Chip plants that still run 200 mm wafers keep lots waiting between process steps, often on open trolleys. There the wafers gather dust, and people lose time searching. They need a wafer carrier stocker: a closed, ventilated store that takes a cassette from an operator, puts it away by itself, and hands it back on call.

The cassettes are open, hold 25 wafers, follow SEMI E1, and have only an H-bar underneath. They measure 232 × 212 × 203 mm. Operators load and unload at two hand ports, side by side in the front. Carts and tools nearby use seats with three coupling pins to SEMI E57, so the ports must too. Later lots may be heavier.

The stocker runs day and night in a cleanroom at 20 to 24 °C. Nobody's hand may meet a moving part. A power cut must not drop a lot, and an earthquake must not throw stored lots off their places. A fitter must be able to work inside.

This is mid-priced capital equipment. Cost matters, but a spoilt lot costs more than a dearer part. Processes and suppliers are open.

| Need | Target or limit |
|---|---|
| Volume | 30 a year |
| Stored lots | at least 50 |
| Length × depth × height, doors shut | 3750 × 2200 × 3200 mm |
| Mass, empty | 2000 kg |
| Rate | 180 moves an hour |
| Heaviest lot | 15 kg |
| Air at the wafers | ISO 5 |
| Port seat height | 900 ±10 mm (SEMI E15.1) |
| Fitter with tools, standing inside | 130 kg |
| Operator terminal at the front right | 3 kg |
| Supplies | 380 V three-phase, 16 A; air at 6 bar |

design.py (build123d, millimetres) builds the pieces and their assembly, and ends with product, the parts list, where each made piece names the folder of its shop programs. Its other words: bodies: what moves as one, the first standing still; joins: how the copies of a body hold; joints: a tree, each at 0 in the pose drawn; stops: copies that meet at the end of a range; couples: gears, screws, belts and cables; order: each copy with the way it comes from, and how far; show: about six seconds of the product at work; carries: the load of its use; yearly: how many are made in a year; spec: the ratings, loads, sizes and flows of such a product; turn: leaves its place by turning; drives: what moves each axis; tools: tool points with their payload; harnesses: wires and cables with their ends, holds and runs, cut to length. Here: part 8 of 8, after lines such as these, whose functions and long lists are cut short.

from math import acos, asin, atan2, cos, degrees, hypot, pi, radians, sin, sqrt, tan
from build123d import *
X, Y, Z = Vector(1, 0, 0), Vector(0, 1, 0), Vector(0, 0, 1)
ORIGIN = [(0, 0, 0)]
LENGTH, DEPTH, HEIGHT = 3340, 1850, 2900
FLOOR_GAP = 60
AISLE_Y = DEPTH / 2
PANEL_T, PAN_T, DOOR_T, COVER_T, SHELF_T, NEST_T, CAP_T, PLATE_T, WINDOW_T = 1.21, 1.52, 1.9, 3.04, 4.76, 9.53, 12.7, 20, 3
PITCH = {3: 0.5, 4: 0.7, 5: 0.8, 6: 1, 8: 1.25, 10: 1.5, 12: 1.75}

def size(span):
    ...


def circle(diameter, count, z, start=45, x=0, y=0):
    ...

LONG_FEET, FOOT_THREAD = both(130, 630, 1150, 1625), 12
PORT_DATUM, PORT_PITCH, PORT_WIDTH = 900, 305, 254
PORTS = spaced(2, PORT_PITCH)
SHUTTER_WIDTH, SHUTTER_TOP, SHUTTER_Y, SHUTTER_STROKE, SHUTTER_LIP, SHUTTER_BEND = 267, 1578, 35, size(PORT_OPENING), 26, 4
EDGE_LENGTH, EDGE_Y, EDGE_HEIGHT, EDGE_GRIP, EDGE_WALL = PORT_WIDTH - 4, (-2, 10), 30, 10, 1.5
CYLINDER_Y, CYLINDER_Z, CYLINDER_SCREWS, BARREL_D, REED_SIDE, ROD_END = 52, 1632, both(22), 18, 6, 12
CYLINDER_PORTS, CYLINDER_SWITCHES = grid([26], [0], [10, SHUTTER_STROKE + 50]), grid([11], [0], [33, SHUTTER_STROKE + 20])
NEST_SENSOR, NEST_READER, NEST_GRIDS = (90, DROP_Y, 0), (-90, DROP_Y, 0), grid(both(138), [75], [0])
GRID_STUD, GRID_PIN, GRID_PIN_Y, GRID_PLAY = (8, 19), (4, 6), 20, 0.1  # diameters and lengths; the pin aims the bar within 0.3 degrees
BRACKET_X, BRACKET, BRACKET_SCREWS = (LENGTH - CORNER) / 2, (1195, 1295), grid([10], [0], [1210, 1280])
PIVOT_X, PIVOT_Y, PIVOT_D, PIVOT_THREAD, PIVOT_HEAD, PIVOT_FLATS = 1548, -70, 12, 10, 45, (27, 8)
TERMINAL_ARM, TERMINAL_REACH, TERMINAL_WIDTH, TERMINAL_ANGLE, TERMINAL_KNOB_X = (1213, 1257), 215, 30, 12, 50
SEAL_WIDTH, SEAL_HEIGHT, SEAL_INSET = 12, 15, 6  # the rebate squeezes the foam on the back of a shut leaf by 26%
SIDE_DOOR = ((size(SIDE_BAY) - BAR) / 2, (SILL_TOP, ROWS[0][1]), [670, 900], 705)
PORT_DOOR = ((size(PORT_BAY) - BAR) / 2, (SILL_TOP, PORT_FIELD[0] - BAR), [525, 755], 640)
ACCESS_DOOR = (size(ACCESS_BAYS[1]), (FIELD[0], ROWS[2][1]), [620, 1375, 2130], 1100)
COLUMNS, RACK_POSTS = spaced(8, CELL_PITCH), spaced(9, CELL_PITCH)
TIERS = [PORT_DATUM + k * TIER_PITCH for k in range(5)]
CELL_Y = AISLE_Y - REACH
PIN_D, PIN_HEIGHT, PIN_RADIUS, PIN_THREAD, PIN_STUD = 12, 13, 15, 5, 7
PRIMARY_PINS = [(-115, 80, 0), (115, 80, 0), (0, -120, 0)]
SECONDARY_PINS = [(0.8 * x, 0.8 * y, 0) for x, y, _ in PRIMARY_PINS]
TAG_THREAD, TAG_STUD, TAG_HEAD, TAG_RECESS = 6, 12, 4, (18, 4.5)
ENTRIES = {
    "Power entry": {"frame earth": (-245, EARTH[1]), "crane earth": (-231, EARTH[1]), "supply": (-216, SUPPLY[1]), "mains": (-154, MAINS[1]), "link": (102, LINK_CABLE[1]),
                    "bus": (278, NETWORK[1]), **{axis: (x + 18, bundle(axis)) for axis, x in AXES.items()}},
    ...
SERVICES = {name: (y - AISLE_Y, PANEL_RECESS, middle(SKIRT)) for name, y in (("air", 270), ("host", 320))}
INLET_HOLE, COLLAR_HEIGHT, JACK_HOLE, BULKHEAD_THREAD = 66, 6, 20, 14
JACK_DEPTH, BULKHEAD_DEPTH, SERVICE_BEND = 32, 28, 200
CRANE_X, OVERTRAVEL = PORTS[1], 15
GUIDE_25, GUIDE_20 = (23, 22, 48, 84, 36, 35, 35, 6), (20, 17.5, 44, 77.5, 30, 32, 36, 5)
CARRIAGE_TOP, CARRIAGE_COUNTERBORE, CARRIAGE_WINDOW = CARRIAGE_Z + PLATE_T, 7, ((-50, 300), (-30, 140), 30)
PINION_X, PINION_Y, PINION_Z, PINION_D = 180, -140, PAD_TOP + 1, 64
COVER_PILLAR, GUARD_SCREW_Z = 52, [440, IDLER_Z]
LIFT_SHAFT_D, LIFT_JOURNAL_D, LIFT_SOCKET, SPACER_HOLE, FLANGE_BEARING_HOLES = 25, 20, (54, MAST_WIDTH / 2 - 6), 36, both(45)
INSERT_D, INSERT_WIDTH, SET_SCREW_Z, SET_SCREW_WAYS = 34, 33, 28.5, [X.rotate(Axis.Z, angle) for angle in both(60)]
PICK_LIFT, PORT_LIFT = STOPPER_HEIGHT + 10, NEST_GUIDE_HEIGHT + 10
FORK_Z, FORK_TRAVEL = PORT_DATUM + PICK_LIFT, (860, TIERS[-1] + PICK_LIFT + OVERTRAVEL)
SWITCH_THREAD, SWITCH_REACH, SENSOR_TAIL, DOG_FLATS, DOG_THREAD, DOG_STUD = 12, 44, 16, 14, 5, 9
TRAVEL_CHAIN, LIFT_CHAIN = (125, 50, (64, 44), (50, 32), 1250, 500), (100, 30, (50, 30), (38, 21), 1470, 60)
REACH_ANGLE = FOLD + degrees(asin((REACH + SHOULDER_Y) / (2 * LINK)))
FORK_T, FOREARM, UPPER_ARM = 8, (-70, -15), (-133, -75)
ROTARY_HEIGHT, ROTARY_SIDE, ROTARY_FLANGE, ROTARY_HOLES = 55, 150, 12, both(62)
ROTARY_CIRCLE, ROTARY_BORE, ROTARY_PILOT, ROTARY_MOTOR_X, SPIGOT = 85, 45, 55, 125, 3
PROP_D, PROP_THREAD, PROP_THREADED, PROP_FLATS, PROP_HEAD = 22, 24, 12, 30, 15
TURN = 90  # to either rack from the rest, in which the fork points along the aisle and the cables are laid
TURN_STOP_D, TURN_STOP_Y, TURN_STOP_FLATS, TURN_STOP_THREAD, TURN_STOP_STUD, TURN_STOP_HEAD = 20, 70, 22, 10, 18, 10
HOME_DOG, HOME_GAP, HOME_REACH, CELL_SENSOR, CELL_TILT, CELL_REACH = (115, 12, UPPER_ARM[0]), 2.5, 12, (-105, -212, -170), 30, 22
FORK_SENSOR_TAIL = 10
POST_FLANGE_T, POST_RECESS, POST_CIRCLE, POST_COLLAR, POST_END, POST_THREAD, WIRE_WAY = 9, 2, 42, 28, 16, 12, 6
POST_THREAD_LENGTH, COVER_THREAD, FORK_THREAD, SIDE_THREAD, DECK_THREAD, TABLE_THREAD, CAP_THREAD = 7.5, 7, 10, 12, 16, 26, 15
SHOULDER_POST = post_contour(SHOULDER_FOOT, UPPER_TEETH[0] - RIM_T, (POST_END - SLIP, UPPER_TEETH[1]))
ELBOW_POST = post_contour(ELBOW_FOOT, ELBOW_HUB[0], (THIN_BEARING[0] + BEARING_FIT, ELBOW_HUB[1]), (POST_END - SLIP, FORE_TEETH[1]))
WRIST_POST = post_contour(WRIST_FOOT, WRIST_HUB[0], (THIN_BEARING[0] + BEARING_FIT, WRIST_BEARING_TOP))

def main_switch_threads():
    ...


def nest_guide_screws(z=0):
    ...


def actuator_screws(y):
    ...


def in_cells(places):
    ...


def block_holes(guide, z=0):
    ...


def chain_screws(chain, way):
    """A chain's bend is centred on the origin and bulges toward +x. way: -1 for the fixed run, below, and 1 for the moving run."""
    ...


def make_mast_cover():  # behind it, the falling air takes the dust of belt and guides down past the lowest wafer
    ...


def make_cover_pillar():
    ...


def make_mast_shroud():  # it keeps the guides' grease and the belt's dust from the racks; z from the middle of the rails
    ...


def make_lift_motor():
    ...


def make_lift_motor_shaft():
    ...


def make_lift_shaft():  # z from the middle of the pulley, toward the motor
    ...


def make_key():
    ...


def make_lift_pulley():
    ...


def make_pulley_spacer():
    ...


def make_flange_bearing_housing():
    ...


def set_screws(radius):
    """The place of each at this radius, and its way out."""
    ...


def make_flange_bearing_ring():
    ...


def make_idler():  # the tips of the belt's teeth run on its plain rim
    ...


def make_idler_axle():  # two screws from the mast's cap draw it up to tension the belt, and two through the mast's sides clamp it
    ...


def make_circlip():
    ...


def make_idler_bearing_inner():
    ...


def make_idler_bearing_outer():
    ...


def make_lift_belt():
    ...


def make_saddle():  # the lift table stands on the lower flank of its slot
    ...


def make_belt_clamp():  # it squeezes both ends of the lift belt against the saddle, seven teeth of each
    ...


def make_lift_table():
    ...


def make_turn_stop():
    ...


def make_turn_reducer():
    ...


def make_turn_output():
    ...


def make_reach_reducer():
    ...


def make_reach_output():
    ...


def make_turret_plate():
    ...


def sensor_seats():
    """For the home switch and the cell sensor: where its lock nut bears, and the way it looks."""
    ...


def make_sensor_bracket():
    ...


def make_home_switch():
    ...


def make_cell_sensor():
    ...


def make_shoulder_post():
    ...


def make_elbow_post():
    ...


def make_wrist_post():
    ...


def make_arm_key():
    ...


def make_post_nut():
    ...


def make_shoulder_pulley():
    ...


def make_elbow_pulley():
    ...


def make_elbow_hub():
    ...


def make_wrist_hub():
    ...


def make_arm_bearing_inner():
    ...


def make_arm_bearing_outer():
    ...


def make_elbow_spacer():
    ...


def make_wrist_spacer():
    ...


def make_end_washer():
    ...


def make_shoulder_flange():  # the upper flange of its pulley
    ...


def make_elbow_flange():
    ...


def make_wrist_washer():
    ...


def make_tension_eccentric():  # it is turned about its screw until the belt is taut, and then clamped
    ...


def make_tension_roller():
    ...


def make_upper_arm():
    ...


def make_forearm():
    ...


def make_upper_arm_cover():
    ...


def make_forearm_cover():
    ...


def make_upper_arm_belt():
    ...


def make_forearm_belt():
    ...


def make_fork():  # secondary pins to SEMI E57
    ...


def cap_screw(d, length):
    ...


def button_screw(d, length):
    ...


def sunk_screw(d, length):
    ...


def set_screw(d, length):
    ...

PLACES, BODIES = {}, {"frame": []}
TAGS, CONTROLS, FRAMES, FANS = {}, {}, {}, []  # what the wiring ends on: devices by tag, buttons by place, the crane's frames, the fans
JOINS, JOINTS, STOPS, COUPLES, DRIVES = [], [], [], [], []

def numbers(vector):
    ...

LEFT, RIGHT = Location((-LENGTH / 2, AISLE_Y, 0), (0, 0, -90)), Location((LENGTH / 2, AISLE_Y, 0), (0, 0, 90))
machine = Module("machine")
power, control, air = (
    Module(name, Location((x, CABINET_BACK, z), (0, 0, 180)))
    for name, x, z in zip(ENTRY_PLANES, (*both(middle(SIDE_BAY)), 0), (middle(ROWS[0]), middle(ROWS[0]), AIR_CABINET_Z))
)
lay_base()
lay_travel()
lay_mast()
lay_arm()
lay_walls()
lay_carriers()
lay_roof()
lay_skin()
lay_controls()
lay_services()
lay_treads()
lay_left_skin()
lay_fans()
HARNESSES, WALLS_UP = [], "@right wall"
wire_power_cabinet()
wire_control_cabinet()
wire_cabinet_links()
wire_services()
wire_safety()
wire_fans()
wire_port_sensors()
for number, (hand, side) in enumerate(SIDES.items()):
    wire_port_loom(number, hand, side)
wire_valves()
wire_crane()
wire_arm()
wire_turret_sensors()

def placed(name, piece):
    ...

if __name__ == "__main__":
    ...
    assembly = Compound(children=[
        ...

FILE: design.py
        *placed("Mast cover", make_mast_cover()),  # Mast cover
        *placed("Cover pillar", make_cover_pillar()),  # Cover pillar
        *placed("Mast shroud", make_mast_shroud()),  # Mast shroud
        *placed("Lift motor", make_lift_motor()),  # Lift motor
        *placed("Lift motor shaft", make_lift_motor_shaft()),  # Lift motor shaft

        *placed("Lift shaft", make_lift_shaft()),  # Lift shaft
        *placed("Key", make_key()),  # Key
        *placed("Lift pulley", make_lift_pulley()),  # Lift pulley
        *placed("Pulley spacer", make_pulley_spacer()),  # Pulley spacer
        *placed("Flange bearing housing", make_flange_bearing_housing()),  # Flange bearing housing
        *placed("Flange bearing ring", make_flange_bearing_ring()),  # Flange bearing ring
        *placed("Idler", make_idler()),  # Idler
        *placed("Idler axle", make_idler_axle()),  # Idler axle
        *placed("Circlip", make_circlip()),  # Circlip
        *placed("Idler bearing inner", make_idler_bearing_inner()),  # Idler bearing inner
        *placed("Idler bearing outer", make_idler_bearing_outer()),  # Idler bearing outer
        *placed("Lift belt", make_lift_belt()),  # Lift belt
        *placed("Saddle", make_saddle()),  # Saddle
        *placed("Belt clamp", make_belt_clamp()),  # Belt clamp
        *placed("Lift table", make_lift_table()),  # Lift table
        *placed("Turn stop", make_turn_stop()),  # Turn stop
        *placed("Turn reducer", make_turn_reducer()),  # Turn reducer
        *placed("Turn output", make_turn_output()),  # Turn output
        *placed("Reach reducer", make_reach_reducer()),  # Reach reducer
        *placed("Reach output", make_reach_output()),  # Reach output
        *placed("Turret plate", make_turret_plate()),  # Turret plate
        *placed("Sensor bracket", make_sensor_bracket()),  # Sensor bracket
        *placed("Home switch", make_home_switch()),  # Home switch
        *placed("Cell sensor", make_cell_sensor()),  # Cell sensor
        *placed("Shoulder post", make_shoulder_post()),  # Shoulder post
        *placed("Elbow post", make_elbow_post()),  # Elbow post
        *placed("Wrist post", make_wrist_post()),  # Wrist post
        *placed("Arm key", make_arm_key()),  # Arm key
        *placed("Post nut", make_post_nut()),  # Post nut
        *placed("Shoulder pulley", make_shoulder_pulley()),  # Shoulder pulley
        *placed("Elbow pulley", make_elbow_pulley()),  # Elbow pulley
        *placed("Elbow hub", make_elbow_hub()),  # Elbow hub
        *placed("Wrist hub", make_wrist_hub()),  # Wrist hub
        *placed("Arm bearing inner", make_arm_bearing_inner()),  # Arm bearing inner
        *placed("Arm bearing outer", make_arm_bearing_outer()),  # Arm bearing outer
        *placed("Elbow spacer", make_elbow_spacer()),  # Elbow spacer
        *placed("Wrist spacer", make_wrist_spacer()),  # Wrist spacer
        *placed("End washer", make_end_washer()),  # End washer
        *placed("Shoulder flange", make_shoulder_flange()),  # Shoulder flange
        *placed("Elbow flange", make_elbow_flange()),  # Elbow flange
        *placed("Wrist washer", make_wrist_washer()),  # Wrist washer
        *placed("Tension eccentric", make_tension_eccentric()),  # Tension eccentric
        *placed("Tension roller", make_tension_roller()),  # Tension roller
        *placed("Upper arm", make_upper_arm()),  # Upper arm
        *placed("Forearm", make_forearm()),  # Forearm
        *placed("Upper arm cover", make_upper_arm_cover()),  # Upper arm cover
        *placed("Forearm cover", make_forearm_cover()),  # Forearm cover
        *placed("Upper arm belt", make_upper_arm_belt()),  # Upper arm belt
        *placed("Forearm belt", make_forearm_belt()),  # Forearm belt
        *placed("Fork", make_fork()),  # Fork
        *placed("Button screw M3x6", button_screw(3, 6)),  # Button screw M3x6
        *placed("Button screw M4x6", button_screw(4, 6)),  # Button screw M4x6
        *placed("Button screw M4x8", button_screw(4, 8)),  # Button screw M4x8
        *placed("Button screw M4x12", button_screw(4, 12)),  # Button screw M4x12
        *placed("Button screw M5x8", button_screw(5, 8)),  # Button screw M5x8
        *placed("Button screw M5x12", button_screw(5, 12)),  # Button screw M5x12
        *placed("Button screw M6x12", button_screw(6, 12)),  # Button screw M6x12
        *placed("Cap screw M3x20", cap_screw(3, 20)),  # Cap screw M3x20
        *placed("Cap screw M4x20", cap_screw(4, 20)),  # Cap screw M4x20
        *placed("Cap screw M5x16", cap_screw(5, 16)),  # Cap screw M5x16
        *placed("Cap screw M5x20", cap_screw(5, 20)),  # Cap screw M5x20
        *placed("Cap screw M5x25", cap_screw(5, 25)),  # Cap screw M5x25
        *placed("Cap screw M5x40", cap_screw(5, 40)),  # Cap screw M5x40
        *placed("Cap screw M6x10", cap_screw(6, 10)),  # Cap screw M6x10
        *placed("Cap screw M6x20", cap_screw(6, 20)),  # Cap screw M6x20
        *placed("Cap screw M6x25", cap_screw(6, 25)),  # Cap screw M6x25
        *placed("Cap screw M6x30", cap_screw(6, 30)),  # Cap screw M6x30
        *placed("Cap screw M6x35", cap_screw(6, 35)),  # Cap screw M6x35
        *placed("Cap screw M8x25", cap_screw(8, 25)),  # Cap screw M8x25
        *placed("Cap screw M8x40", cap_screw(8, 40)),  # Cap screw M8x40
        *placed("Cap screw M8x50", cap_screw(8, 50)),  # Cap screw M8x50
        *placed("Cap screw M8x100", cap_screw(8, 100)),  # Cap screw M8x100
        *placed("Cap screw M10x25", cap_screw(10, 25)),  # Cap screw M10x25
        *placed("Cap screw M10x35", cap_screw(10, 35)),  # Cap screw M10x35
        *placed("Sunk screw M3x8", sunk_screw(3, 8)),  # Sunk screw M3x8
        *placed("Sunk screw M4x16", sunk_screw(4, 16)),  # Sunk screw M4x16
        *placed("Sunk screw M5x16", sunk_screw(5, 16)),  # Sunk screw M5x16
        *placed("Sunk screw M5x20", sunk_screw(5, 20)),  # Sunk screw M5x20
        *placed("Sunk screw M6x16", sunk_screw(6, 16)),  # Sunk screw M6x16
        *placed("Set screw M6x6", set_screw(6, 6)),  # Set screw M6x6
    ])


def male(d, pitch, start, end):
    return [{"male": True, "d": d, "pitch": pitch, "from": [0, 0, start], "to": [0, 0, end]}]


def post_thread(post):
    return male(POST_THREAD, 1, post[-1][1], post[-1][1] - POST_THREAD_LENGTH)


def tapped(d, places, along, depth, pitch=None):
    return [{"male": False, "d": d, "pitch": pitch or PITCH[d], "from": list(place), "to": numbers(Vector(place) + along * depth)} for place in places]


def bought(name, finish, grams, threads=None, **more):
    return {"bought": name, "finish": finish, "grams": grams, **({"threads": threads} if threads else {}), **more}


def foam_strip(door):
    length = 2 * (door[0] + size(door[1]) - 4 * SEAL_INSET)
    return bought(f"self-adhesive semi-closed-cell EPDM foam strip {SEAL_WIDTH} x {SEAL_HEIGHT}, {length:.0f} long", "grey rubber", round(0.035 * length), material="foam")


def standard(name):
    return {"bought": name}


def made(folder, kind, **more):
    return {"folder": folder, **kind, **more}


WHITE = "#e3e4e4 paint"  # dissipative powder coat
FRAME = {"material": "mild steel S235", "finish": WHITE}
SHEET = {"material": "steel DC01", "finish": WHITE}
TREAD = {"material": "structural steel S355", "finish": WHITE}
BLACK_SHEET = {"material": "steel DC01", "finish": "black paint"}
GALVANISED = {"material": "galvanised steel DX51D", "finish": "zinc steel"}
STAINLESS_SHEET = {"material": "stainless steel 304", "finish": "stainless steel"}
PANE = {"material": "PC ESD", "finish": "#c9bcc0 plastic"}
WHITE_ALUMINIUM = {"material": "aluminium 5052-H32", "finish": WHITE}
FOLDED_ALUMINIUM = {"material": "aluminium 5052-H32", "finish": "aluminium"}
MILLED = {"material": "aluminium 6061-T6", "finish": "aluminium"}
EXTRUDED = {"material": "aluminium 6063-T6", "finish": "aluminium"}
TURNED = {"material": "stainless steel 303", "finish": "stainless steel"}
SHAFT = {"material": "steel C45", "finish": "blackened steel"}
PLATED = {"material": "free-cutting steel 11SMnPb30", "finish": "zinc steel"}
PLATED_BAR = {"material": "mild steel S235", "finish": "zinc steel"}
ACETAL = {"material": "acetal (POM)", "finish": "black plastic"}
DISSIPATIVE = {"material": "PP ESD", "finish": "black plastic"}

# Mains: 380 V three-phase, 13 A, from the inlet through the padlockable main switch Q0 on the right wall, by Deck line mains to terminals X1 and breaker Q1 (C16) in the left cabinet.
#   Contactors K1 and K2 in series feed the servo drives' through terminals: travel 1.5 kW and lift 2 kW, both with brakes, turn 400 W, reach 750 W. Each drive has its own earth wire.
#   The Crane harness takes one hybrid cable to each motor (windings, encoder pair, brake), and brings the limit switches and the arm's three sensors to the drives' inputs.
#   The crane travels only while the home switch sees the folded arm. The lift's drive has a larger braking resistor beside it.
#   Breaker Q2 (C6) feeds 230 V by Deck line supply to X3 in the right cabinet: 3 A by Fan feed and links to the twelve fans, 1.2 A to the supply T1.
#   Studs earth the frame and both mounting plates; a wire in the energy chains earths the carriage and the turret.
#   Walls, roof and cabinets are bonded by their screws, whose seats are left bare, and the doors, which carry nothing live, by their hinges.
# 24 V, 10 A from T1, which the buffer C1 holds up for 2 s after a power cut, in four fused branches:
#   6 A, X4: safety relay A1 with the guard lock, and by Deck line link to X2 the drives' logic, both brakes, the contactors' coils and the left cabinet's fan.
#     Each drive feeds its sensors on the crane (+24VF) through a fuse of 0.5 A.
#   3 A, X5: controller A2, and by Deck line ports the port board (2 A fuse), which serves valves, cylinder switches, buttons, lamps, sensors and readers over RS-485.
#   3 A: computer A3, which talks to the host by Deck line host and to A2; A2 runs the drives by Deck line bus.
#   1 A: the right cabinet's fan.
# Safety: A1 reads in two channels the front stop button (Stop line), the guard lock and the aisle's stop button (Door line), and, untouched by the port board,
#   both light curtains and both shutter locks. By Safety link and the bus it sets and reads the drives' safe limits of speed and position.
#   A stop button has the drives ramp down and close both brakes; after 1.2 s A1 opens K1, K2 and safe torque off. A port button resets it.
#   On a cam, an axis that is 0.1 m/s over its ramp of 2 m/s2 to the last cell is braked at once.
#   After a fault or a power cut a rising lift coasts to rest, at under 1 g, before its brake closes, so that the lot stays on its pins.
#   The access door unlocks only at standstill with K1 and K2 open. After it was open, a reset counts only within 20 s of the leaving button on the guard lock.
#   The lift then first passes the height of its prop at a creep, and halts if it meets the pin.
#   The arm unfolds only while both shutters are shut and locked, and a shutter opens only while the arm is folded: the crane then stays 590 behind the curtains.
#   While a shutter is open the crane is held to 0.5 m/s, and a broken curtain halts it in 0.2 s (ISO 13855: 400 mm) until it is clear again, without a reset.
# Air: 6 bar from the bulkhead by Deck line air to the filter regulator, 3 bar by Dump hose, dump valve and Valve hose to the valves, and by the Port looms to the shutter cylinders.
#   A1 feeds both coils of the dump valve and reads its pressure switch by Deck line dump. It dumps the air on a stop, at once on a power cut, and whenever a curtain is
#   broken or dead (as after the port board's fuse) while its shutter isn't locked. An open or moving blade then stays where it is, and a shut one stays locked.
product = {
    "name": "Wafer carrier stocker",
    "yearly": 30,
    "pieces": {
        "Base long beam": made("base_long_beam", FRAME),
        "Base end beam": made("base_end_beam", FRAME),
        "Base rear beam": made("base_rear_beam", FRAME),
        "Base access beam": made("base_access_beam", FRAME),
        "Base cross beam": made("base_cross_beam", FRAME),
        "Long ring": made("long_ring", FRAME),
        "End ring": made("end_ring", FRAME),
        "Base corner": made("base_corner", FRAME),
        "Base stud": made("base_stud", FRAME),
        "Skirt stud": made("skirt_stud", FRAME),
        "Rail beam": made("rail_beam", FRAME),
        "Front rail pad": made("front_rail_pad", FRAME),
        "Rear rail pad": made("rear_rail_pad", FRAME),
        "Travel stop": made("travel_stop", FRAME),
        "Anchor lug": made("anchor_lug", FRAME),
        "Cable deck": made("cable_deck", SHEET),
        "Deck bearer": made("deck_bearer", FRAME),
        "Tread cover": made("tread_cover", TREAD),
        "Floor plate": made("floor_plate", TREAD),
        "Middle floor plate": made("middle_floor_plate", TREAD),
        "Floor hatch": made("floor_hatch", TREAD),
        "Floor bearer": made("floor_bearer", FRAME),
        "Wall post": made("wall_post", FRAME),
        "Port post": made("port_post", FRAME),
        "Access lock post": made("access_lock_post", FRAME),
        "Left corner post": made("left_corner_post", FRAME),
        "Front right corner post": made("front_right_corner_post", FRAME),
        "Right corner post": made("right_corner_post", FRAME),
        "Left edge post": made("left_edge_post", FRAME),
        "Right edge post": made("right_edge_post", FRAME),
        "Front bottom rail": made("front_bottom_rail", FRAME),
        "Long wall rail": made("long_wall_rail", FRAME),
        "End wall rail": made("end_wall_rail", FRAME),
        "Side rail": made("side_rail", FRAME),
        "Door head rail": made("door_head_rail", FRAME),
        "Strip rail": made("strip_rail", FRAME),
        "Mid rail": made("mid_rail", FRAME),
        "Centre rail": made("centre_rail", FRAME),
        "Port sill": made("port_sill", FRAME),
        "Port head rail": made("port_head_rail", FRAME),
        "Port mullion": made("port_mullion", FRAME),
        "Port lintel": made("port_lintel", FRAME),
        "Port threshold": made("port_threshold", FRAME),
        "Port beam": made("port_beam", FRAME),
        "Side door sill": made("side_door_sill", FRAME),
        "Port door sill": made("port_door_sill", FRAME),
        "Side door mullion": made("side_door_mullion", FRAME),
        "Port door mullion": made("port_door_mullion", FRAME),
        "Side door rebate": made("side_door_rebate", FRAME),
        "Port door rebate": made("port_door_rebate", FRAME),
        "Access door rebate": made("access_door_rebate", FRAME),
        "Side door seal": foam_strip(SIDE_DOOR),
        "Port door seal": foam_strip(PORT_DOOR),
        "Access door seal": foam_strip(ACCESS_DOOR),
        "Keeper plate": made("keeper_plate", FRAME),
        "End rail": made("end_rail", FRAME),
        "End strip rail": made("end_strip_rail", FRAME),
        "Access head rail": made("access_head_rail", FRAME),
        "Lacing bar": made("lacing_bar", FRAME),
        "Short lacing bar": made("short_lacing_bar", FRAME),
        "Rack post": made("rack_post", FRAME),
        "Short rack post": made("short_rack_post", FRAME),
        "Port rack post": made("port_rack_post", FRAME),
        "Rear shelf comb": made("rear_shelf_comb", FRAME),
        "Front shelf comb": made("front_shelf_comb", FRAME),
        "Port shelf comb": made("port_shelf_comb", FRAME),
        "Rack brace": made("rack_brace", FRAME),
        "Top long beam": made("top_long_beam", FRAME),
        "Top end beam": made("top_end_beam", FRAME),
        "Roof corner": made("roof_corner", FRAME),
        "Roof stud": made("roof_stud", FRAME),
        "Roof beam": made("roof_beam", FRAME),
        "Left ceiling pan": made("left_ceiling_pan", BLACK_SHEET),
        "Ceiling pan": made("ceiling_pan", BLACK_SHEET),
        "Right ceiling pan": made("right_ceiling_pan", BLACK_SHEET),
        "Narrow front fan casing": bought("fan filter unit 250 x 350, EC motor 230 V 50 W, ULPA", "black paint", 4600),
        "Narrow front fan lid": bought("fan filter unit 250 x 350, EC motor 230 V 50 W, ULPA", "#b4bac0 paint", 500),
        "Narrow front impeller": bought("fan filter unit 250 x 350, EC motor 230 V 50 W, ULPA", "black plastic", 600),
        "Narrow rear fan casing": bought("fan filter unit 250 x 1050, EC motor 230 V 50 W, ULPA", "black paint", 8800),
        "Narrow rear fan lid": bought("fan filter unit 250 x 1050, EC motor 230 V 50 W, ULPA", "#b4bac0 paint", 1400),
        "Narrow rear impeller": bought("fan filter unit 250 x 1050, EC motor 230 V 50 W, ULPA", "black plastic", 600),
        "Wide front fan casing": bought("fan filter unit 350 x 350, EC motor 230 V 50 W, ULPA", "black paint", 5500),
        "Wide front fan lid": bought("fan filter unit 350 x 350, EC motor 230 V 50 W, ULPA", "#b4bac0 paint", 700),
        "Wide front impeller": bought("fan filter unit 350 x 350, EC motor 230 V 50 W, ULPA", "black plastic", 600),
        "Wide rear fan casing": bought("fan filter unit 350 x 1050, EC motor 230 V 50 W, ULPA", "black paint", 11300),
        "Wide rear fan lid": bought("fan filter unit 350 x 1050, EC motor 230 V 50 W, ULPA", "#b4bac0 paint", 2000),
        "Wide rear impeller": bought("fan filter unit 350 x 1050, EC motor 230 V 50 W, ULPA", "black plastic", 600),
        "Side panel": made("side_panel", SHEET),
        "Stop panel": made("stop_panel", SHEET),
        "Side top panel": made("side_top_panel", SHEET),
        "Lower strip panel": made("lower_strip_panel", SHEET),
        "Upper strip panel": made("upper_strip_panel", SHEET),
        "Mid panel": made("mid_panel", SHEET),
        "Left button panel": made("left_button_panel", SHEET),
        "Right button panel": made("right_button_panel", SHEET),
        "Mid top panel": made("mid_top_panel", SHEET),
        "Header panel": made("header_panel", SHEET),
        "Centre panel": made("centre_panel", SHEET),
        "Centre top panel": made("centre_top_panel", SHEET),
        "Skirt panel": made("skirt_panel", SHEET),
        "Corner skirt panel": made("corner_skirt_panel", SHEET),
        "Fascia panel": made("fascia_panel", SHEET),
        "End fascia panel": made("end_fascia_panel", SHEET),
        "End panel": made("end_panel", SHEET),
        "End top panel": made("end_top_panel", SHEET),
        "Window": made("window", PANE),
        "Top window": made("top_window", PANE),
        "Lower end strip": made("lower_end_strip", SHEET),
        "Upper end strip": made("upper_end_strip", SHEET),
        "End skirt panel": made("end_skirt_panel", SHEET),
        "End skirt strip": made("end_skirt_strip", SHEET),
        "Rear panel": made("rear_panel", WHITE_ALUMINIUM),
        "Rear skirt panel": made("rear_skirt_panel", SHEET),
        "Rear fascia panel": made("rear_fascia_panel", SHEET),
        "Main switch panel": made("main_switch_panel", WHITE_ALUMINIUM),
        "Access side panel": made("access_side_panel", WHITE_ALUMINIUM),
        "Access head panel": made("access_head_panel", SHEET),
        "Access skirt panel": made("access_skirt_panel", SHEET),
        "Services panel": made("services_panel", SHEET),
        "Main switch": bought("enclosed main isolator switch 4-pole 400 V 32 A, padlockable, with IEC 60309 inlet and outgoing lead", "yellow plastic", 950, tapped(4, main_switch_threads(), -Z, 12)),
        "Main switch handle": bought("enclosed main isolator switch 4-pole 400 V 32 A, padlockable, with IEC 60309 inlet and outgoing lead", "#c0281e plastic", 35),
        "Network socket": bought("RJ45 panel coupler Cat6, clip-in", "black plastic", 15),
        "Air bulkhead": bought("push-in bulkhead union 8 mm, M14x1", "nickel", 30, male(BULKHEAD_THREAD, 1, 0, -BULKHEAD_DEPTH)),
        "Bulkhead nut": bought("lock nut M14x1", "nickel", 4, tapped(BULKHEAD_THREAD, ORIGIN, Z, 4, 1)),
        "Left side door": made("left_side_door", SHEET),
        "Right side door": made("right_side_door", SHEET),
        "Left port door": made("left_port_door", SHEET),
        "Right port door": made("right_port_door", SHEET),
        "Access door": made("access_door", SHEET),
        "Door stiffener": made("door_stiffener", FRAME),
        "Hinge frame leaf": bought("weld-on hinge 48 x 46, steel, with drive-out pin", "#d5d8d8 paint", 50, material="mild steel S235"),
        "Hinge door leaf": bought("weld-on hinge 48 x 46, steel, with drive-out pin", "#d5d8d8 paint", 42, material="mild steel S235"),
        "Latch housing": bought("flush quarter-turn latch, clip-in", "chrome", 70),
        "Latch handle": bought("flush quarter-turn latch, clip-in", "chrome", 50),
        "Lock housing": bought("flush quarter-turn latch with lock, clip-in", "#eceeee paint", 70),
        "Lock handle": bought("flush quarter-turn latch with lock, clip-in", "#eceeee paint", 60),
        "Left lock housing": bought("flush quarter-turn latch with lock, left hand, clip-in", "chrome", 70),
        "Left lock handle": bought("flush quarter-turn latch with lock, left hand, clip-in", "chrome", 60),
        "Port surround": made("port_surround", SHEET),
        "Port cover": made("port_cover", WHITE_ALUMINIUM),
        "Light curtain": bought("safety light curtain bar 24 V, 14 mm resolution, 320 mm field", "white paint", 320, inside="black plastic"),
        "Sill grommet": bought("sleeve grommet 5.5 x 30 for a hole of 7.5", "black rubber", 1, material="TPE"),
        "Shutter": made("shutter", FOLDED_ALUMINIUM),
        "Shutter edge": bought(f"hollow EPDM closing-edge profile {size(EDGE_Y)} x {EDGE_HEIGHT} for 3 mm sheet, {EDGE_LENGTH} long", "black rubber", 55, material="rubber EPDM"),
        "Outer shutter guide": made("outer_shutter_guide", ACETAL),
        "Middle shutter guide": made("middle_shutter_guide", ACETAL),
        "Cylinder bracket": made("cylinder_bracket", FOLDED_ALUMINIUM),
        "Cylinder barrel": bought("air cylinder ISO 6432, 16 x 320, with reed switch, piloted check valve, and end lock with two-channel safety switch", "stainless steel", 190, male(16, 1.5, 0, -16)),
        "Cylinder rod": bought("air cylinder ISO 6432, 16 x 320, with reed switch, piloted check valve, and end lock with two-channel safety switch", "chrome", 90, male(6, 1, 0, -ROD_END)),
        "Cylinder nut": standard("ISO4035 M16x1.5"),
        "Rod nut": standard("ISO7040 M6"),
        "Port nest": made("port_nest", MILLED, threads=tapped(PIN_THREAD, PRIMARY_PINS + nest_guide_screws(), -Z, NEST_T) + tapped(8, [NEST_SENSOR], -Z, NEST_T, 1) + tapped(18, [NEST_READER], -Z, NEST_T, 1)),
        "Left nest guide": made("left_nest_guide", STAINLESS_SHEET),
        "Right nest guide": made("right_nest_guide", STAINLESS_SHEET),
        "Limit switch": bought("inductive proximity switch M12 24 V PNP break contact, 4 mm, with lock nut and chain cable", "stainless steel", 30, male(SWITCH_THREAD, 1, 0, -SWITCH_REACH)),
        "Fork sensor": bought("diffuse photoelectric sensor M5 24 V PNP, with lock nut and leads", "stainless steel", 4, male(5, 0.5, 0, -FORK_SENSOR_TAIL)),
        "Seating sensor": bought("diffuse photoelectric sensor M8 24 V PNP, short, with lock nut", "stainless steel", 8, male(8, 1, 0, -9)),
        "Tag reader": bought("RFID read head M18 24 V, with lock nut", "black plastic", 20, male(18, 1, 0, -10)),
        "Light grid": bought("measuring light grid 24 V, 220 mm field at its top, on a stud M8 with locating pin", "white paint", 350, male(8, 1.25, 0, -GRID_STUD[1])),
        "Grid nut": standard("ISO4032 M8"),
        "Dark button": bought("illuminated push button 16 mm 24 V, clip-in", "#3c4440 plastic", 12),
        "Light button": bought("illuminated push button 16 mm 24 V, clip-in, white", "#a9adab plastic", 12),
        "Status lamp": bought("LED indicator 16 mm 24 V, clip-in", "#3a3636 plastic", 10),
        "Legend plate": made("legend_plate", SHEET),
        "Stop button": bought("emergency stop button 22 mm, head 40, two break contacts", "#6e1418 plastic", 60, male(22, 1, 0, -14)),
        "Stop button nut": bought("ring nut M22x1", "black plastic", 5, tapped(22, ORIGIN, Z, 6, 1)),
        "Door interlock": bought("guard-locking safety door switch 24 V, two channels, 1000 N, power to unlock, with escape release and emergency stop button", "yellow plastic", 620),
        "Interlock actuator": bought("tongue actuator for the guard lock, with threads M4", "zinc steel", 130, tapped(4, actuator_screws(DOOR_T), Y, 8)),
        "Terminal bracket": made("terminal_bracket", MILLED, threads=tapped(10, [(PIVOT_X - BRACKET_X, PIVOT_Y, BRACKET[0])], Z, TERMINAL_ARM[0] - BRACKET[0])),
        "Terminal arm": made("terminal_arm", dict(material="aluminium 6061-T6", finish=WHITE)),
        "Terminal pivot": made("terminal_pivot", TURNED, threads=male(10, 1.5, TERMINAL_ARM[0] - BRACKET[1], 2 - size(BRACKET))),
        "Wave washer": standard("DIN137 M12"),
        "Knob": bought("knurled knob 32 with stud M8", "black plastic", 25, male(8, 1.25, 0, -12)),
        "Shelf": made("shelf", FOLDED_ALUMINIUM, threads=tapped(PIN_THREAD, in_cells(PRIMARY_PINS), -Z, SHELF_T)),
        "Coupling pin": made("coupling_pin", TURNED, threads=male(PIN_THREAD, 0.8, 0, -PIN_STUD)),
        "Pallet": made("pallet", DISSIPATIVE),
        "Pallet bail": made("pallet_bail", FOLDED_ALUMINIUM),
        "Pallet tag": bought("passive RFID tag in a plastic bolt M6 x 12", "black plastic", 1, male(TAG_THREAD, PITCH[TAG_THREAD], 0, -TAG_STUD), material="PA6"),
        "Carrier": bought("200 mm wafer cassette, 25 slots", "#5a2434 plastic", 900, material="PP ESD", prop=True),
        "Power cabinet": made("power_cabinet", SHEET),
        "Control cabinet": made("control_cabinet", SHEET),
        "Air cabinet": made("air_cabinet", SHEET),
        "Power plate": made("power_plate", GALVANISED),
        "Control plate": made("control_plate", GALVANISED),
        "Power entry": bought(f"cable entry strip with strain relief, {len(ENTRIES['Power entry'])} holes, clip-in", "grey plastic", 190, material="TPE"),
        "Control entry": bought(f"cable entry strip with strain relief, {len(ENTRIES['Control entry'])} holes, clip-in", "grey plastic", 150, material="TPE"),
        "Top entry": bought(f"cable entry strip with strain relief, {len(ENTRIES['Top entry'])} holes, clip-in", "grey plastic", 45, material="TPE"),
        "Port entry": bought(f"cable entry strip with strain relief, {len(ENTRIES['Port entry'])} holes, clip-in", "grey plastic", 190, material="TPE"),
        "Side entry": bought(f"cable entry strip with strain relief, {len(ENTRIES['Side entry'])} holes, clip-in", "grey plastic", 75, material="TPE"),
        "Grommet": bought("strain-relief grommet for 8 mm in a hole of 14", "black rubber", 2, material="TPE"),
        "Earth stud": standard("STUD M5x16"),
        "Earth nut": standard("ISO4032 M5"),
        "Standoff": standard("STANDOFF M3x8"),
        "Port board": made("port_board", dict(material="FR4", finish="green plastic")),
        "Mounting rail": bought("top-hat rail EN 60715, 35 x 7.5", "zinc steel", 180),
        "Wiring duct": bought("slotted wiring duct 40 x 60", "grey plastic", 150, material="PVC"),
        "Duct cover": bought("snap-on cover for wiring duct 40", "grey plastic", 55, material="PVC"),
        "Exhaust fan": bought("cabinet fan 92 x 92, brushless motor 24 V 3 W, 80 m3/h, with finger guards, clip-in", "black plastic", 95),
        "Exhaust rotor": bought("cabinet fan 92 x 92, brushless motor 24 V 3 W, 80 m3/h, with finger guards, clip-in", "black plastic", 40),
        "Braking resistor": bought("braking resistor 100 ohm 100 W, aluminium case, with leads", "aluminium", 260),
        "End stop": bought("screw end clamp for top-hat rail", "grey plastic", 12, material="PA6"),
        "Buffer module": bought("capacitor buffer module 24 V, 10 A for 2 s, rail clip", "aluminium", 750),
        "Main breaker": bought("circuit breaker 4-pole 400 V C16, twin terminals, rail clip", "white plastic", 480),
        "Fan breaker": bought("circuit breaker 2-pole 230 V C6, rail clip", "white plastic", 240),
        "Contactor": bought("contactor 3-pole 400 V 18 A with mirror contact, coil 24 V with suppressor, rail clip", "dark grey plastic", 490),
        "Terminal block": bought("terminal block set 16 x 6 mm2, three clamps a way, earth ways bonded to the rail", "grey plastic", 260),
        "Power supply": bought("power supply 230 V to 24 V 240 W, four outputs fused at 6, 3, 3 and 1 A, rail clip", "aluminium", 1000),
        "Controller": bought("motion controller PLC 24 V with EtherCAT and RS-485, rail clip", "dark grey plastic", 900),
        "Safety relay": bought("programmable safety relay 24 V, eight two-channel inputs, eight outputs with off-delay, monitored reset, Safety over EtherCAT, rail clip", "yellow plastic", 400),
        "Computer": bought("fanless industrial computer 24 V 40 W, rail clip", "black paint", 1800),
        # Stops are of category 1 (IEC 60204-1): the drives ramp down on their path and close the brakes; only then do torque and contactors go off
        "Servo drive": bought("servo drive 380 V to 2 kW with mains filter, through terminals 32 A, brake chopper with a resistor of 50 W, sensor supply fused at 0.5 A, "
                              "EtherCAT, dynamic brake, ramp-down on mains loss, safe stop 1, safe torque off, safe brake control, safely limited speed and position", "dark grey plastic", 1900),
        "Valve manifold": bought("manifold with two 5/2 solenoid valves 24 V 1 W", "aluminium", 320),
        "Filter regulator": bought("air filter regulator G1/8 with gauge, 0.5 to 8 bar", "dark grey plastic", 250),
        "Dump valve": bought("two-channel soft-start and dump valve 3/2 G1/8, normally closed, 24 V 2 W, with pressure switch, padlockable shut-off and cable", "aluminium", 300),
        "Levelling foot": bought("levelling foot M12 x 70, pad 40, with lock nut", "stainless steel", 150, male(FOOT_THREAD, 1.75, FLOOR_GAP, 85)),
        "Travel rail": bought("linear guide size 25, rail 2800 with two blocks and hole caps", "steel", 9000),
        "Travel block": bought("linear guide size 25, rail 2800 with two blocks and hole caps", "steel", 510, tapped(6, block_holes(GUIDE_25, GUIDE_25[4]), -Z, 8)),
        "Gear rack": bought("rack and pinion set, module 2, 32 teeth, rack 2300", "blackened steel", 7400),
        "Travel pinion": bought("rack and pinion set, module 2, 32 teeth, rack 2300", "blackened steel", 500),
        "Travel motor": bought("servo motor 380 V 1.5 kW 3000 rpm with spring brake 4.5 N m and planetary reducer 5:1", "black paint", 8600),
        "Travel motor shaft": bought("servo motor 380 V 1.5 kW 3000 rpm with spring brake 4.5 N m and planetary reducer 5:1", "steel", 230, tapped(6, [(0, 0, PINION_Z - CARRIAGE_TOP)], Z, 16)),
        "Carriage": made("carriage", dict(material="mild steel S235", finish="black paint")),
        "Dowel": standard("ISO2338 8x24"),
        "Pinion guard": made("pinion_guard", STAINLESS_SHEET),
        "Travel cam": made("travel_cam", PLATED_BAR),
        "Lift cam": made("lift_cam", PLATED_BAR),
        "Home dog": made("home_dog", PLATED, threads=male(DOG_THREAD, PITCH[DOG_THREAD], 0, -DOG_STUD)),
        "Buffer": bought("polyurethane buffer 30 x 25 with stud M8", "black rubber", 35, male(8, 1.25, 0, -15)),
        "Chain trough": made("chain_trough", STAINLESS_SHEET),
        "Tow arm": made("tow_arm", STAINLESS_SHEET),
        "Riser tray": made("riser_tray", STAINLESS_SHEET),
        "Chain bracket": made("chain_bracket", STAINLESS_SHEET),
        "Travel chain run": bought("cleanroom energy chain 32 x 50, R125, 43 links with end brackets", "black plastic", 1350, tapped(5, chain_screws(TRAVEL_CHAIN, -1), Z, 12), material="PA6"),
        "Travel chain loop": bought("cleanroom energy chain 32 x 50, R125, 43 links with end brackets", "black plastic", 1000, tapped(5, chain_screws(TRAVEL_CHAIN, 1), Z, 12), material="PA6"),
        "Lift chain run": bought("cleanroom energy chain 21 x 38, R100, 61 links with end brackets", "black plastic", 925, tapped(5, chain_screws(LIFT_CHAIN, -1), Z, 12), material="PA6"),
        "Lift chain loop": bought("cleanroom energy chain 21 x 38, R100, 61 links with end brackets", "black plastic", 260, tapped(5, chain_screws(LIFT_CHAIN, 1), Z, 12), material="PA6"),
        "Tie post": bought("cable tie standoff 50 with stud M6", "black plastic", 10, male(6, 1, 0, -10), material="PA6"),
        "Long tie post": bought("cable tie standoff 170 with stud M6, stainless", "stainless steel", 115, male(6, 1, 0, -10)),
        "Mast": made("mast", MILLED),
        "Mast foot": made("mast_foot", MILLED),
        "Mast cap": made("mast_cap", MILLED),
        "Lift rail": bought("linear guide size 20, rail 1840 with two blocks and hole caps", "steel", 4100),
        "Lift block": bought("linear guide size 20, rail 1840 with two blocks and hole caps", "steel", 300, tapped(5, block_holes(GUIDE_20, GUIDE_20[4]), -Z, 8)),
        "Lift stop": made("lift_stop", MILLED),
        "Lift prop": made("lift_prop", PLATED, threads=male(PROP_THREAD, 1.5, 0, -PROP_THREADED)),
        "Pulley guard": made("pulley_guard", STAINLESS_SHEET),
        "Idler guard": made("idler_guard", STAINLESS_SHEET),
        "Mast cover": made("mast_cover", EXTRUDED),
        "Cover pillar": bought("hexagon spacer M5 x 52, male and female, stainless", "stainless steel", 37, male(5, 0.8, 0, -10) + tapped(5, [(0, 0, COVER_PILLAR)], -Z, 10)),
        "Mast shroud": made("mast_shroud", FOLDED_ALUMINIUM),
        "Lift motor": bought("servo motor 380 V 2 kW 3000 rpm with spring brake 10 N m and planetary reducer 10:1", "black paint", 9800),
        "Lift motor shaft": bought("servo motor 380 V 2 kW 3000 rpm with spring brake 10 N m and planetary reducer 10:1", "steel", 185),
        "Lift shaft": made("lift_shaft", SHAFT),
        "Key": bought("parallel key DIN 6885 A 8 x 7 x 40", "steel", 17),
        "Lift pulley": made("lift_pulley", MILLED),
        "Pulley spacer": made("pulley_spacer", SHAFT),
        "Flange bearing housing": bought("two-bolt flange ball bearing unit UCFL 204, with set screws", "dark grey paint", 450),
        "Flange bearing ring": bought("two-bolt flange ball bearing unit UCFL 204, with set screws", "steel", 100,
                                      [tapped(6, [place], -way, (INSERT_D - LIFT_JOURNAL_D) / 2)[0] for place, way in set_screws(INSERT_D / 2)]),
        "Idler": made("idler", MILLED),
        "Idler axle": made("idler_axle", SHAFT),
        "Circlip": bought("circlip DIN 471 20 x 1.2", "blackened steel", 1, material="spring steel", flexible=True),
        "Idler bearing inner": standard("BEARING 6004"),
        "Idler bearing outer": standard("BEARING 6004"),
        "Lift belt": bought("toothed belt 50 AT10, steel cord, 4600 long", "black rubber", 1370, material="rubber PU"),
        "Saddle": made("saddle", MILLED),
        "Belt clamp": made("belt_clamp", MILLED),
        "Lift table": made("lift_table", MILLED),
        "Turn stop": made("turn_stop", PLATED, threads=male(TURN_STOP_THREAD, PITCH[TURN_STOP_THREAD], 0, -TURN_STOP_STUD)),
        "Turn reducer": bought("hollow rotary reducer 50:1 with crossed-roller bearing and servo motor 400 W", "black paint", 4400, material="aluminium 6061-T6"),
        "Turn output": bought("hollow rotary reducer 50:1 with crossed-roller bearing and servo motor 400 W", "steel", 1400, tapped(6, circle(ROTARY_CIRCLE, 4, ROTARY_HEIGHT), -Z, 14)),
        "Reach reducer": bought("hollow rotary reducer 50:1 with crossed-roller bearing and servo motor 750 W", "black paint", 5800, material="aluminium 6061-T6"),
        "Reach output": bought("hollow rotary reducer 50:1 with crossed-roller bearing and servo motor 750 W", "steel", 1400, tapped(6, circle(ROTARY_CIRCLE, 4, ROTARY_HEIGHT), -Z, 14)),
        "Turret plate": made("turret_plate", MILLED),
        "Sensor bracket": made("sensor_bracket", STAINLESS_SHEET, threads=[tapped(SWITCH_THREAD, [seat], way, COVER_T, 1)[0] for seat, way in sensor_seats()]),
        "Home switch": bought("inductive proximity switch M12 24 V PNP make contact, 4 mm, short, with lock nut and leads", "stainless steel", 18, male(SWITCH_THREAD, 1, 0, -HOME_REACH)),
        "Cell sensor": bought("photoelectric sensor M12 24 V PNP with background suppression, 600 mm, lock nut and leads", "stainless steel", 22, male(SWITCH_THREAD, 1, 0, -CELL_REACH)),
        "Shoulder post": made("shoulder_post", TURNED, threads=post_thread(SHOULDER_POST)),
        "Elbow post": made("elbow_post", TURNED, threads=post_thread(ELBOW_POST)),
        "Wrist post": made("wrist_post", TURNED, threads=post_thread(WRIST_POST)),
        "Arm key": bought("parallel key DIN 6885 A 5 x 5 x 12", "steel", 2),
        "Post nut": standard("ISO4035 M12x1"),
        "Shoulder pulley": made("shoulder_pulley", MILLED),

        "Elbow pulley": made("elbow_pulley", MILLED),
        "Elbow hub": made("elbow_hub", MILLED),
        "Wrist hub": made("wrist_hub", MILLED),
        "Arm bearing inner": standard("BEARING 6805"),
        "Arm bearing outer": standard("BEARING 6805"),
        "Elbow spacer": made("elbow_spacer", TURNED),
        "Wrist spacer": made("wrist_spacer", TURNED),
        "End washer": made("end_washer", STAINLESS_SHEET),
        "Shoulder flange": made("shoulder_flange", STAINLESS_SHEET),
        "Elbow flange": made("elbow_flange", STAINLESS_SHEET),
        "Wrist washer": made("wrist_washer", STAINLESS_SHEET),
        "Tension eccentric": bought("eccentric tension roller 30 x 17, throw 5, sealed needle bearing", "steel", 70),
        "Tension roller": bought("eccentric tension roller 30 x 17, throw 5, sealed needle bearing", "steel", 58),
        "Upper arm": made("upper_arm", MILLED),
        "Forearm": made("forearm", MILLED),
        "Upper arm cover": made("upper_arm_cover", FOLDED_ALUMINIUM),
        "Forearm cover": made("forearm_cover", FOLDED_ALUMINIUM),
        "Upper arm belt": bought("toothed belt HTD 825-5M-15, steel cord", "black rubber", 50, material="rubber PU"),
        "Forearm belt": bought("toothed belt HTD 740-5M-15, steel cord", "black rubber", 45, material="rubber PU"),
        "Fork": made("fork", MILLED, threads=tapped(PIN_THREAD, SECONDARY_PINS, -Z, FORK_T)),
        "Button screw M3x6": standard("ISO7380 M3x6"),
        "Button screw M4x6": standard("ISO7380 M4x6"),
        "Button screw M4x8": standard("ISO7380 M4x8"),
        "Button screw M4x12": standard("ISO7380 M4x12"),
        "Button screw M5x8": standard("ISO7380 M5x8"),
        "Button screw M5x12": standard("ISO7380 M5x12"),
        "Button screw M6x12": standard("ISO7380 M6x12"),
        "Cap screw M3x20": standard("ISO4762 M3x20"),
        "Cap screw M4x20": standard("ISO4762 M4x20"),
        "Cap screw M5x16": standard("ISO4762 M5x16"),
        "Cap screw M5x20": standard("ISO4762 M5x20"),
        "Cap screw M5x25": standard("ISO4762 M5x25"),
        "Cap screw M5x40": standard("ISO4762 M5x40"),
        "Cap screw M6x10": standard("ISO4762 M6x10"),
        "Cap screw M6x20": standard("ISO4762 M6x20"),
        "Cap screw M6x25": standard("ISO4762 M6x25"),
        "Cap screw M6x30": standard("ISO4762 M6x30"),
        "Cap screw M6x35": standard("ISO4762 M6x35"),
        "Cap screw M8x25": standard("ISO4762 M8x25"),
        "Cap screw M8x40": standard("ISO4762 M8x40"),
        "Cap screw M8x50": standard("ISO4762 M8x50"),
        "Cap screw M8x100": standard("ISO4762 M8x100"),
        "Cap screw M10x25": standard("ISO4762 M10x25"),
        "Cap screw M10x35": standard("ISO4762 M10x35"),
        "Sunk screw M3x8": standard("ISO10642 M3x8"),
        "Sunk screw M4x16": standard("ISO10642 M4x16"),
        "Sunk screw M5x16": standard("ISO10642 M5x16"),
        "Sunk screw M5x20": standard("ISO10642 M5x20"),
        "Sunk screw M6x16": standard("ISO10642 M6x16"),
        "Set screw M6x6": standard("ISO4026 M6x6"),
    },
    "bodies": BODIES,
    "joins": JOINS,
    "joints": JOINTS,
    "stops": STOPS,
    "couples": COUPLES,
    "drives": DRIVES,
    "harnesses": HARNESSES,
    "tools": [{"on": "Fork-1", "at": [CRANE_X, AISLE_Y, FORK_Z], "payload_kg": 20}],
    "carries": [{"on": ["Fork-1"], "newtons": 200}, {"on": ["Shelf-1"], "newtons": 400}, {"on": ["Port nest-1"], "newtons": 200}, *({"on": [tread], "newtons": 1500} for tread in ("Floor plate-2", "Floor hatch-1", "Tread cover-2"))],
    "order": machine.steps,
    "show": [
        {"move": {"right shutter": SHUTTER_STROKE, "left shutter": SHUTTER_STROKE, "turn": -TURN, "lift": PORT_LIFT - PICK_LIFT, **{f"fan {k + 1}": 360 for k in range(len(FANS))}}, "seconds": 1.1},
        {"move": {"reach": REACH_ANGLE}, "seconds": 1.2},
        {"move": {"lift": -PICK_LIFT}, "seconds": 0.5},
        {"move": {"lift": PORT_LIFT - PICK_LIFT}, "seconds": 0.5},
        {"move": {"reach": 0}, "seconds": 1.2},
        {"move": {"travel": COLUMNS[-1] - CRANE_X, "lift": TIERS[2] - PORT_DATUM, "turn": TURN}, "seconds": 1.5},
        {"move": {"reach": REACH_ANGLE}, "seconds": 1.2},
        {"move": {"lift": TIERS[2] - PORT_DATUM - PICK_LIFT}, "seconds": 0.3},
    ],
    "spec": {
        "size": [LENGTH, None, HEIGHT],
        "grams": 1500000,
        "volts": 380,
        "watts": 6000,
        "wafer": 200,
        "range_c": [20, 24],
        "flows": [{"of": "air", "bar": 6, "in": machine.at(RIGHT).point(SERVICES["air"]), "out": [PORTS[1] + 15, CYLINDER_Y, CYLINDER_Z + CYLINDER_PORTS[0][2]], "bore": 2}],
        "mates": [
            *([f"Port nest-{k + 1}", "load port", [port, CELL_Y, PORT_DATUM], [0, 0, 1]] for k, port in enumerate(PORTS)),
            ["Carrier-1", "wafer slots 200"],
        ],
    },
}
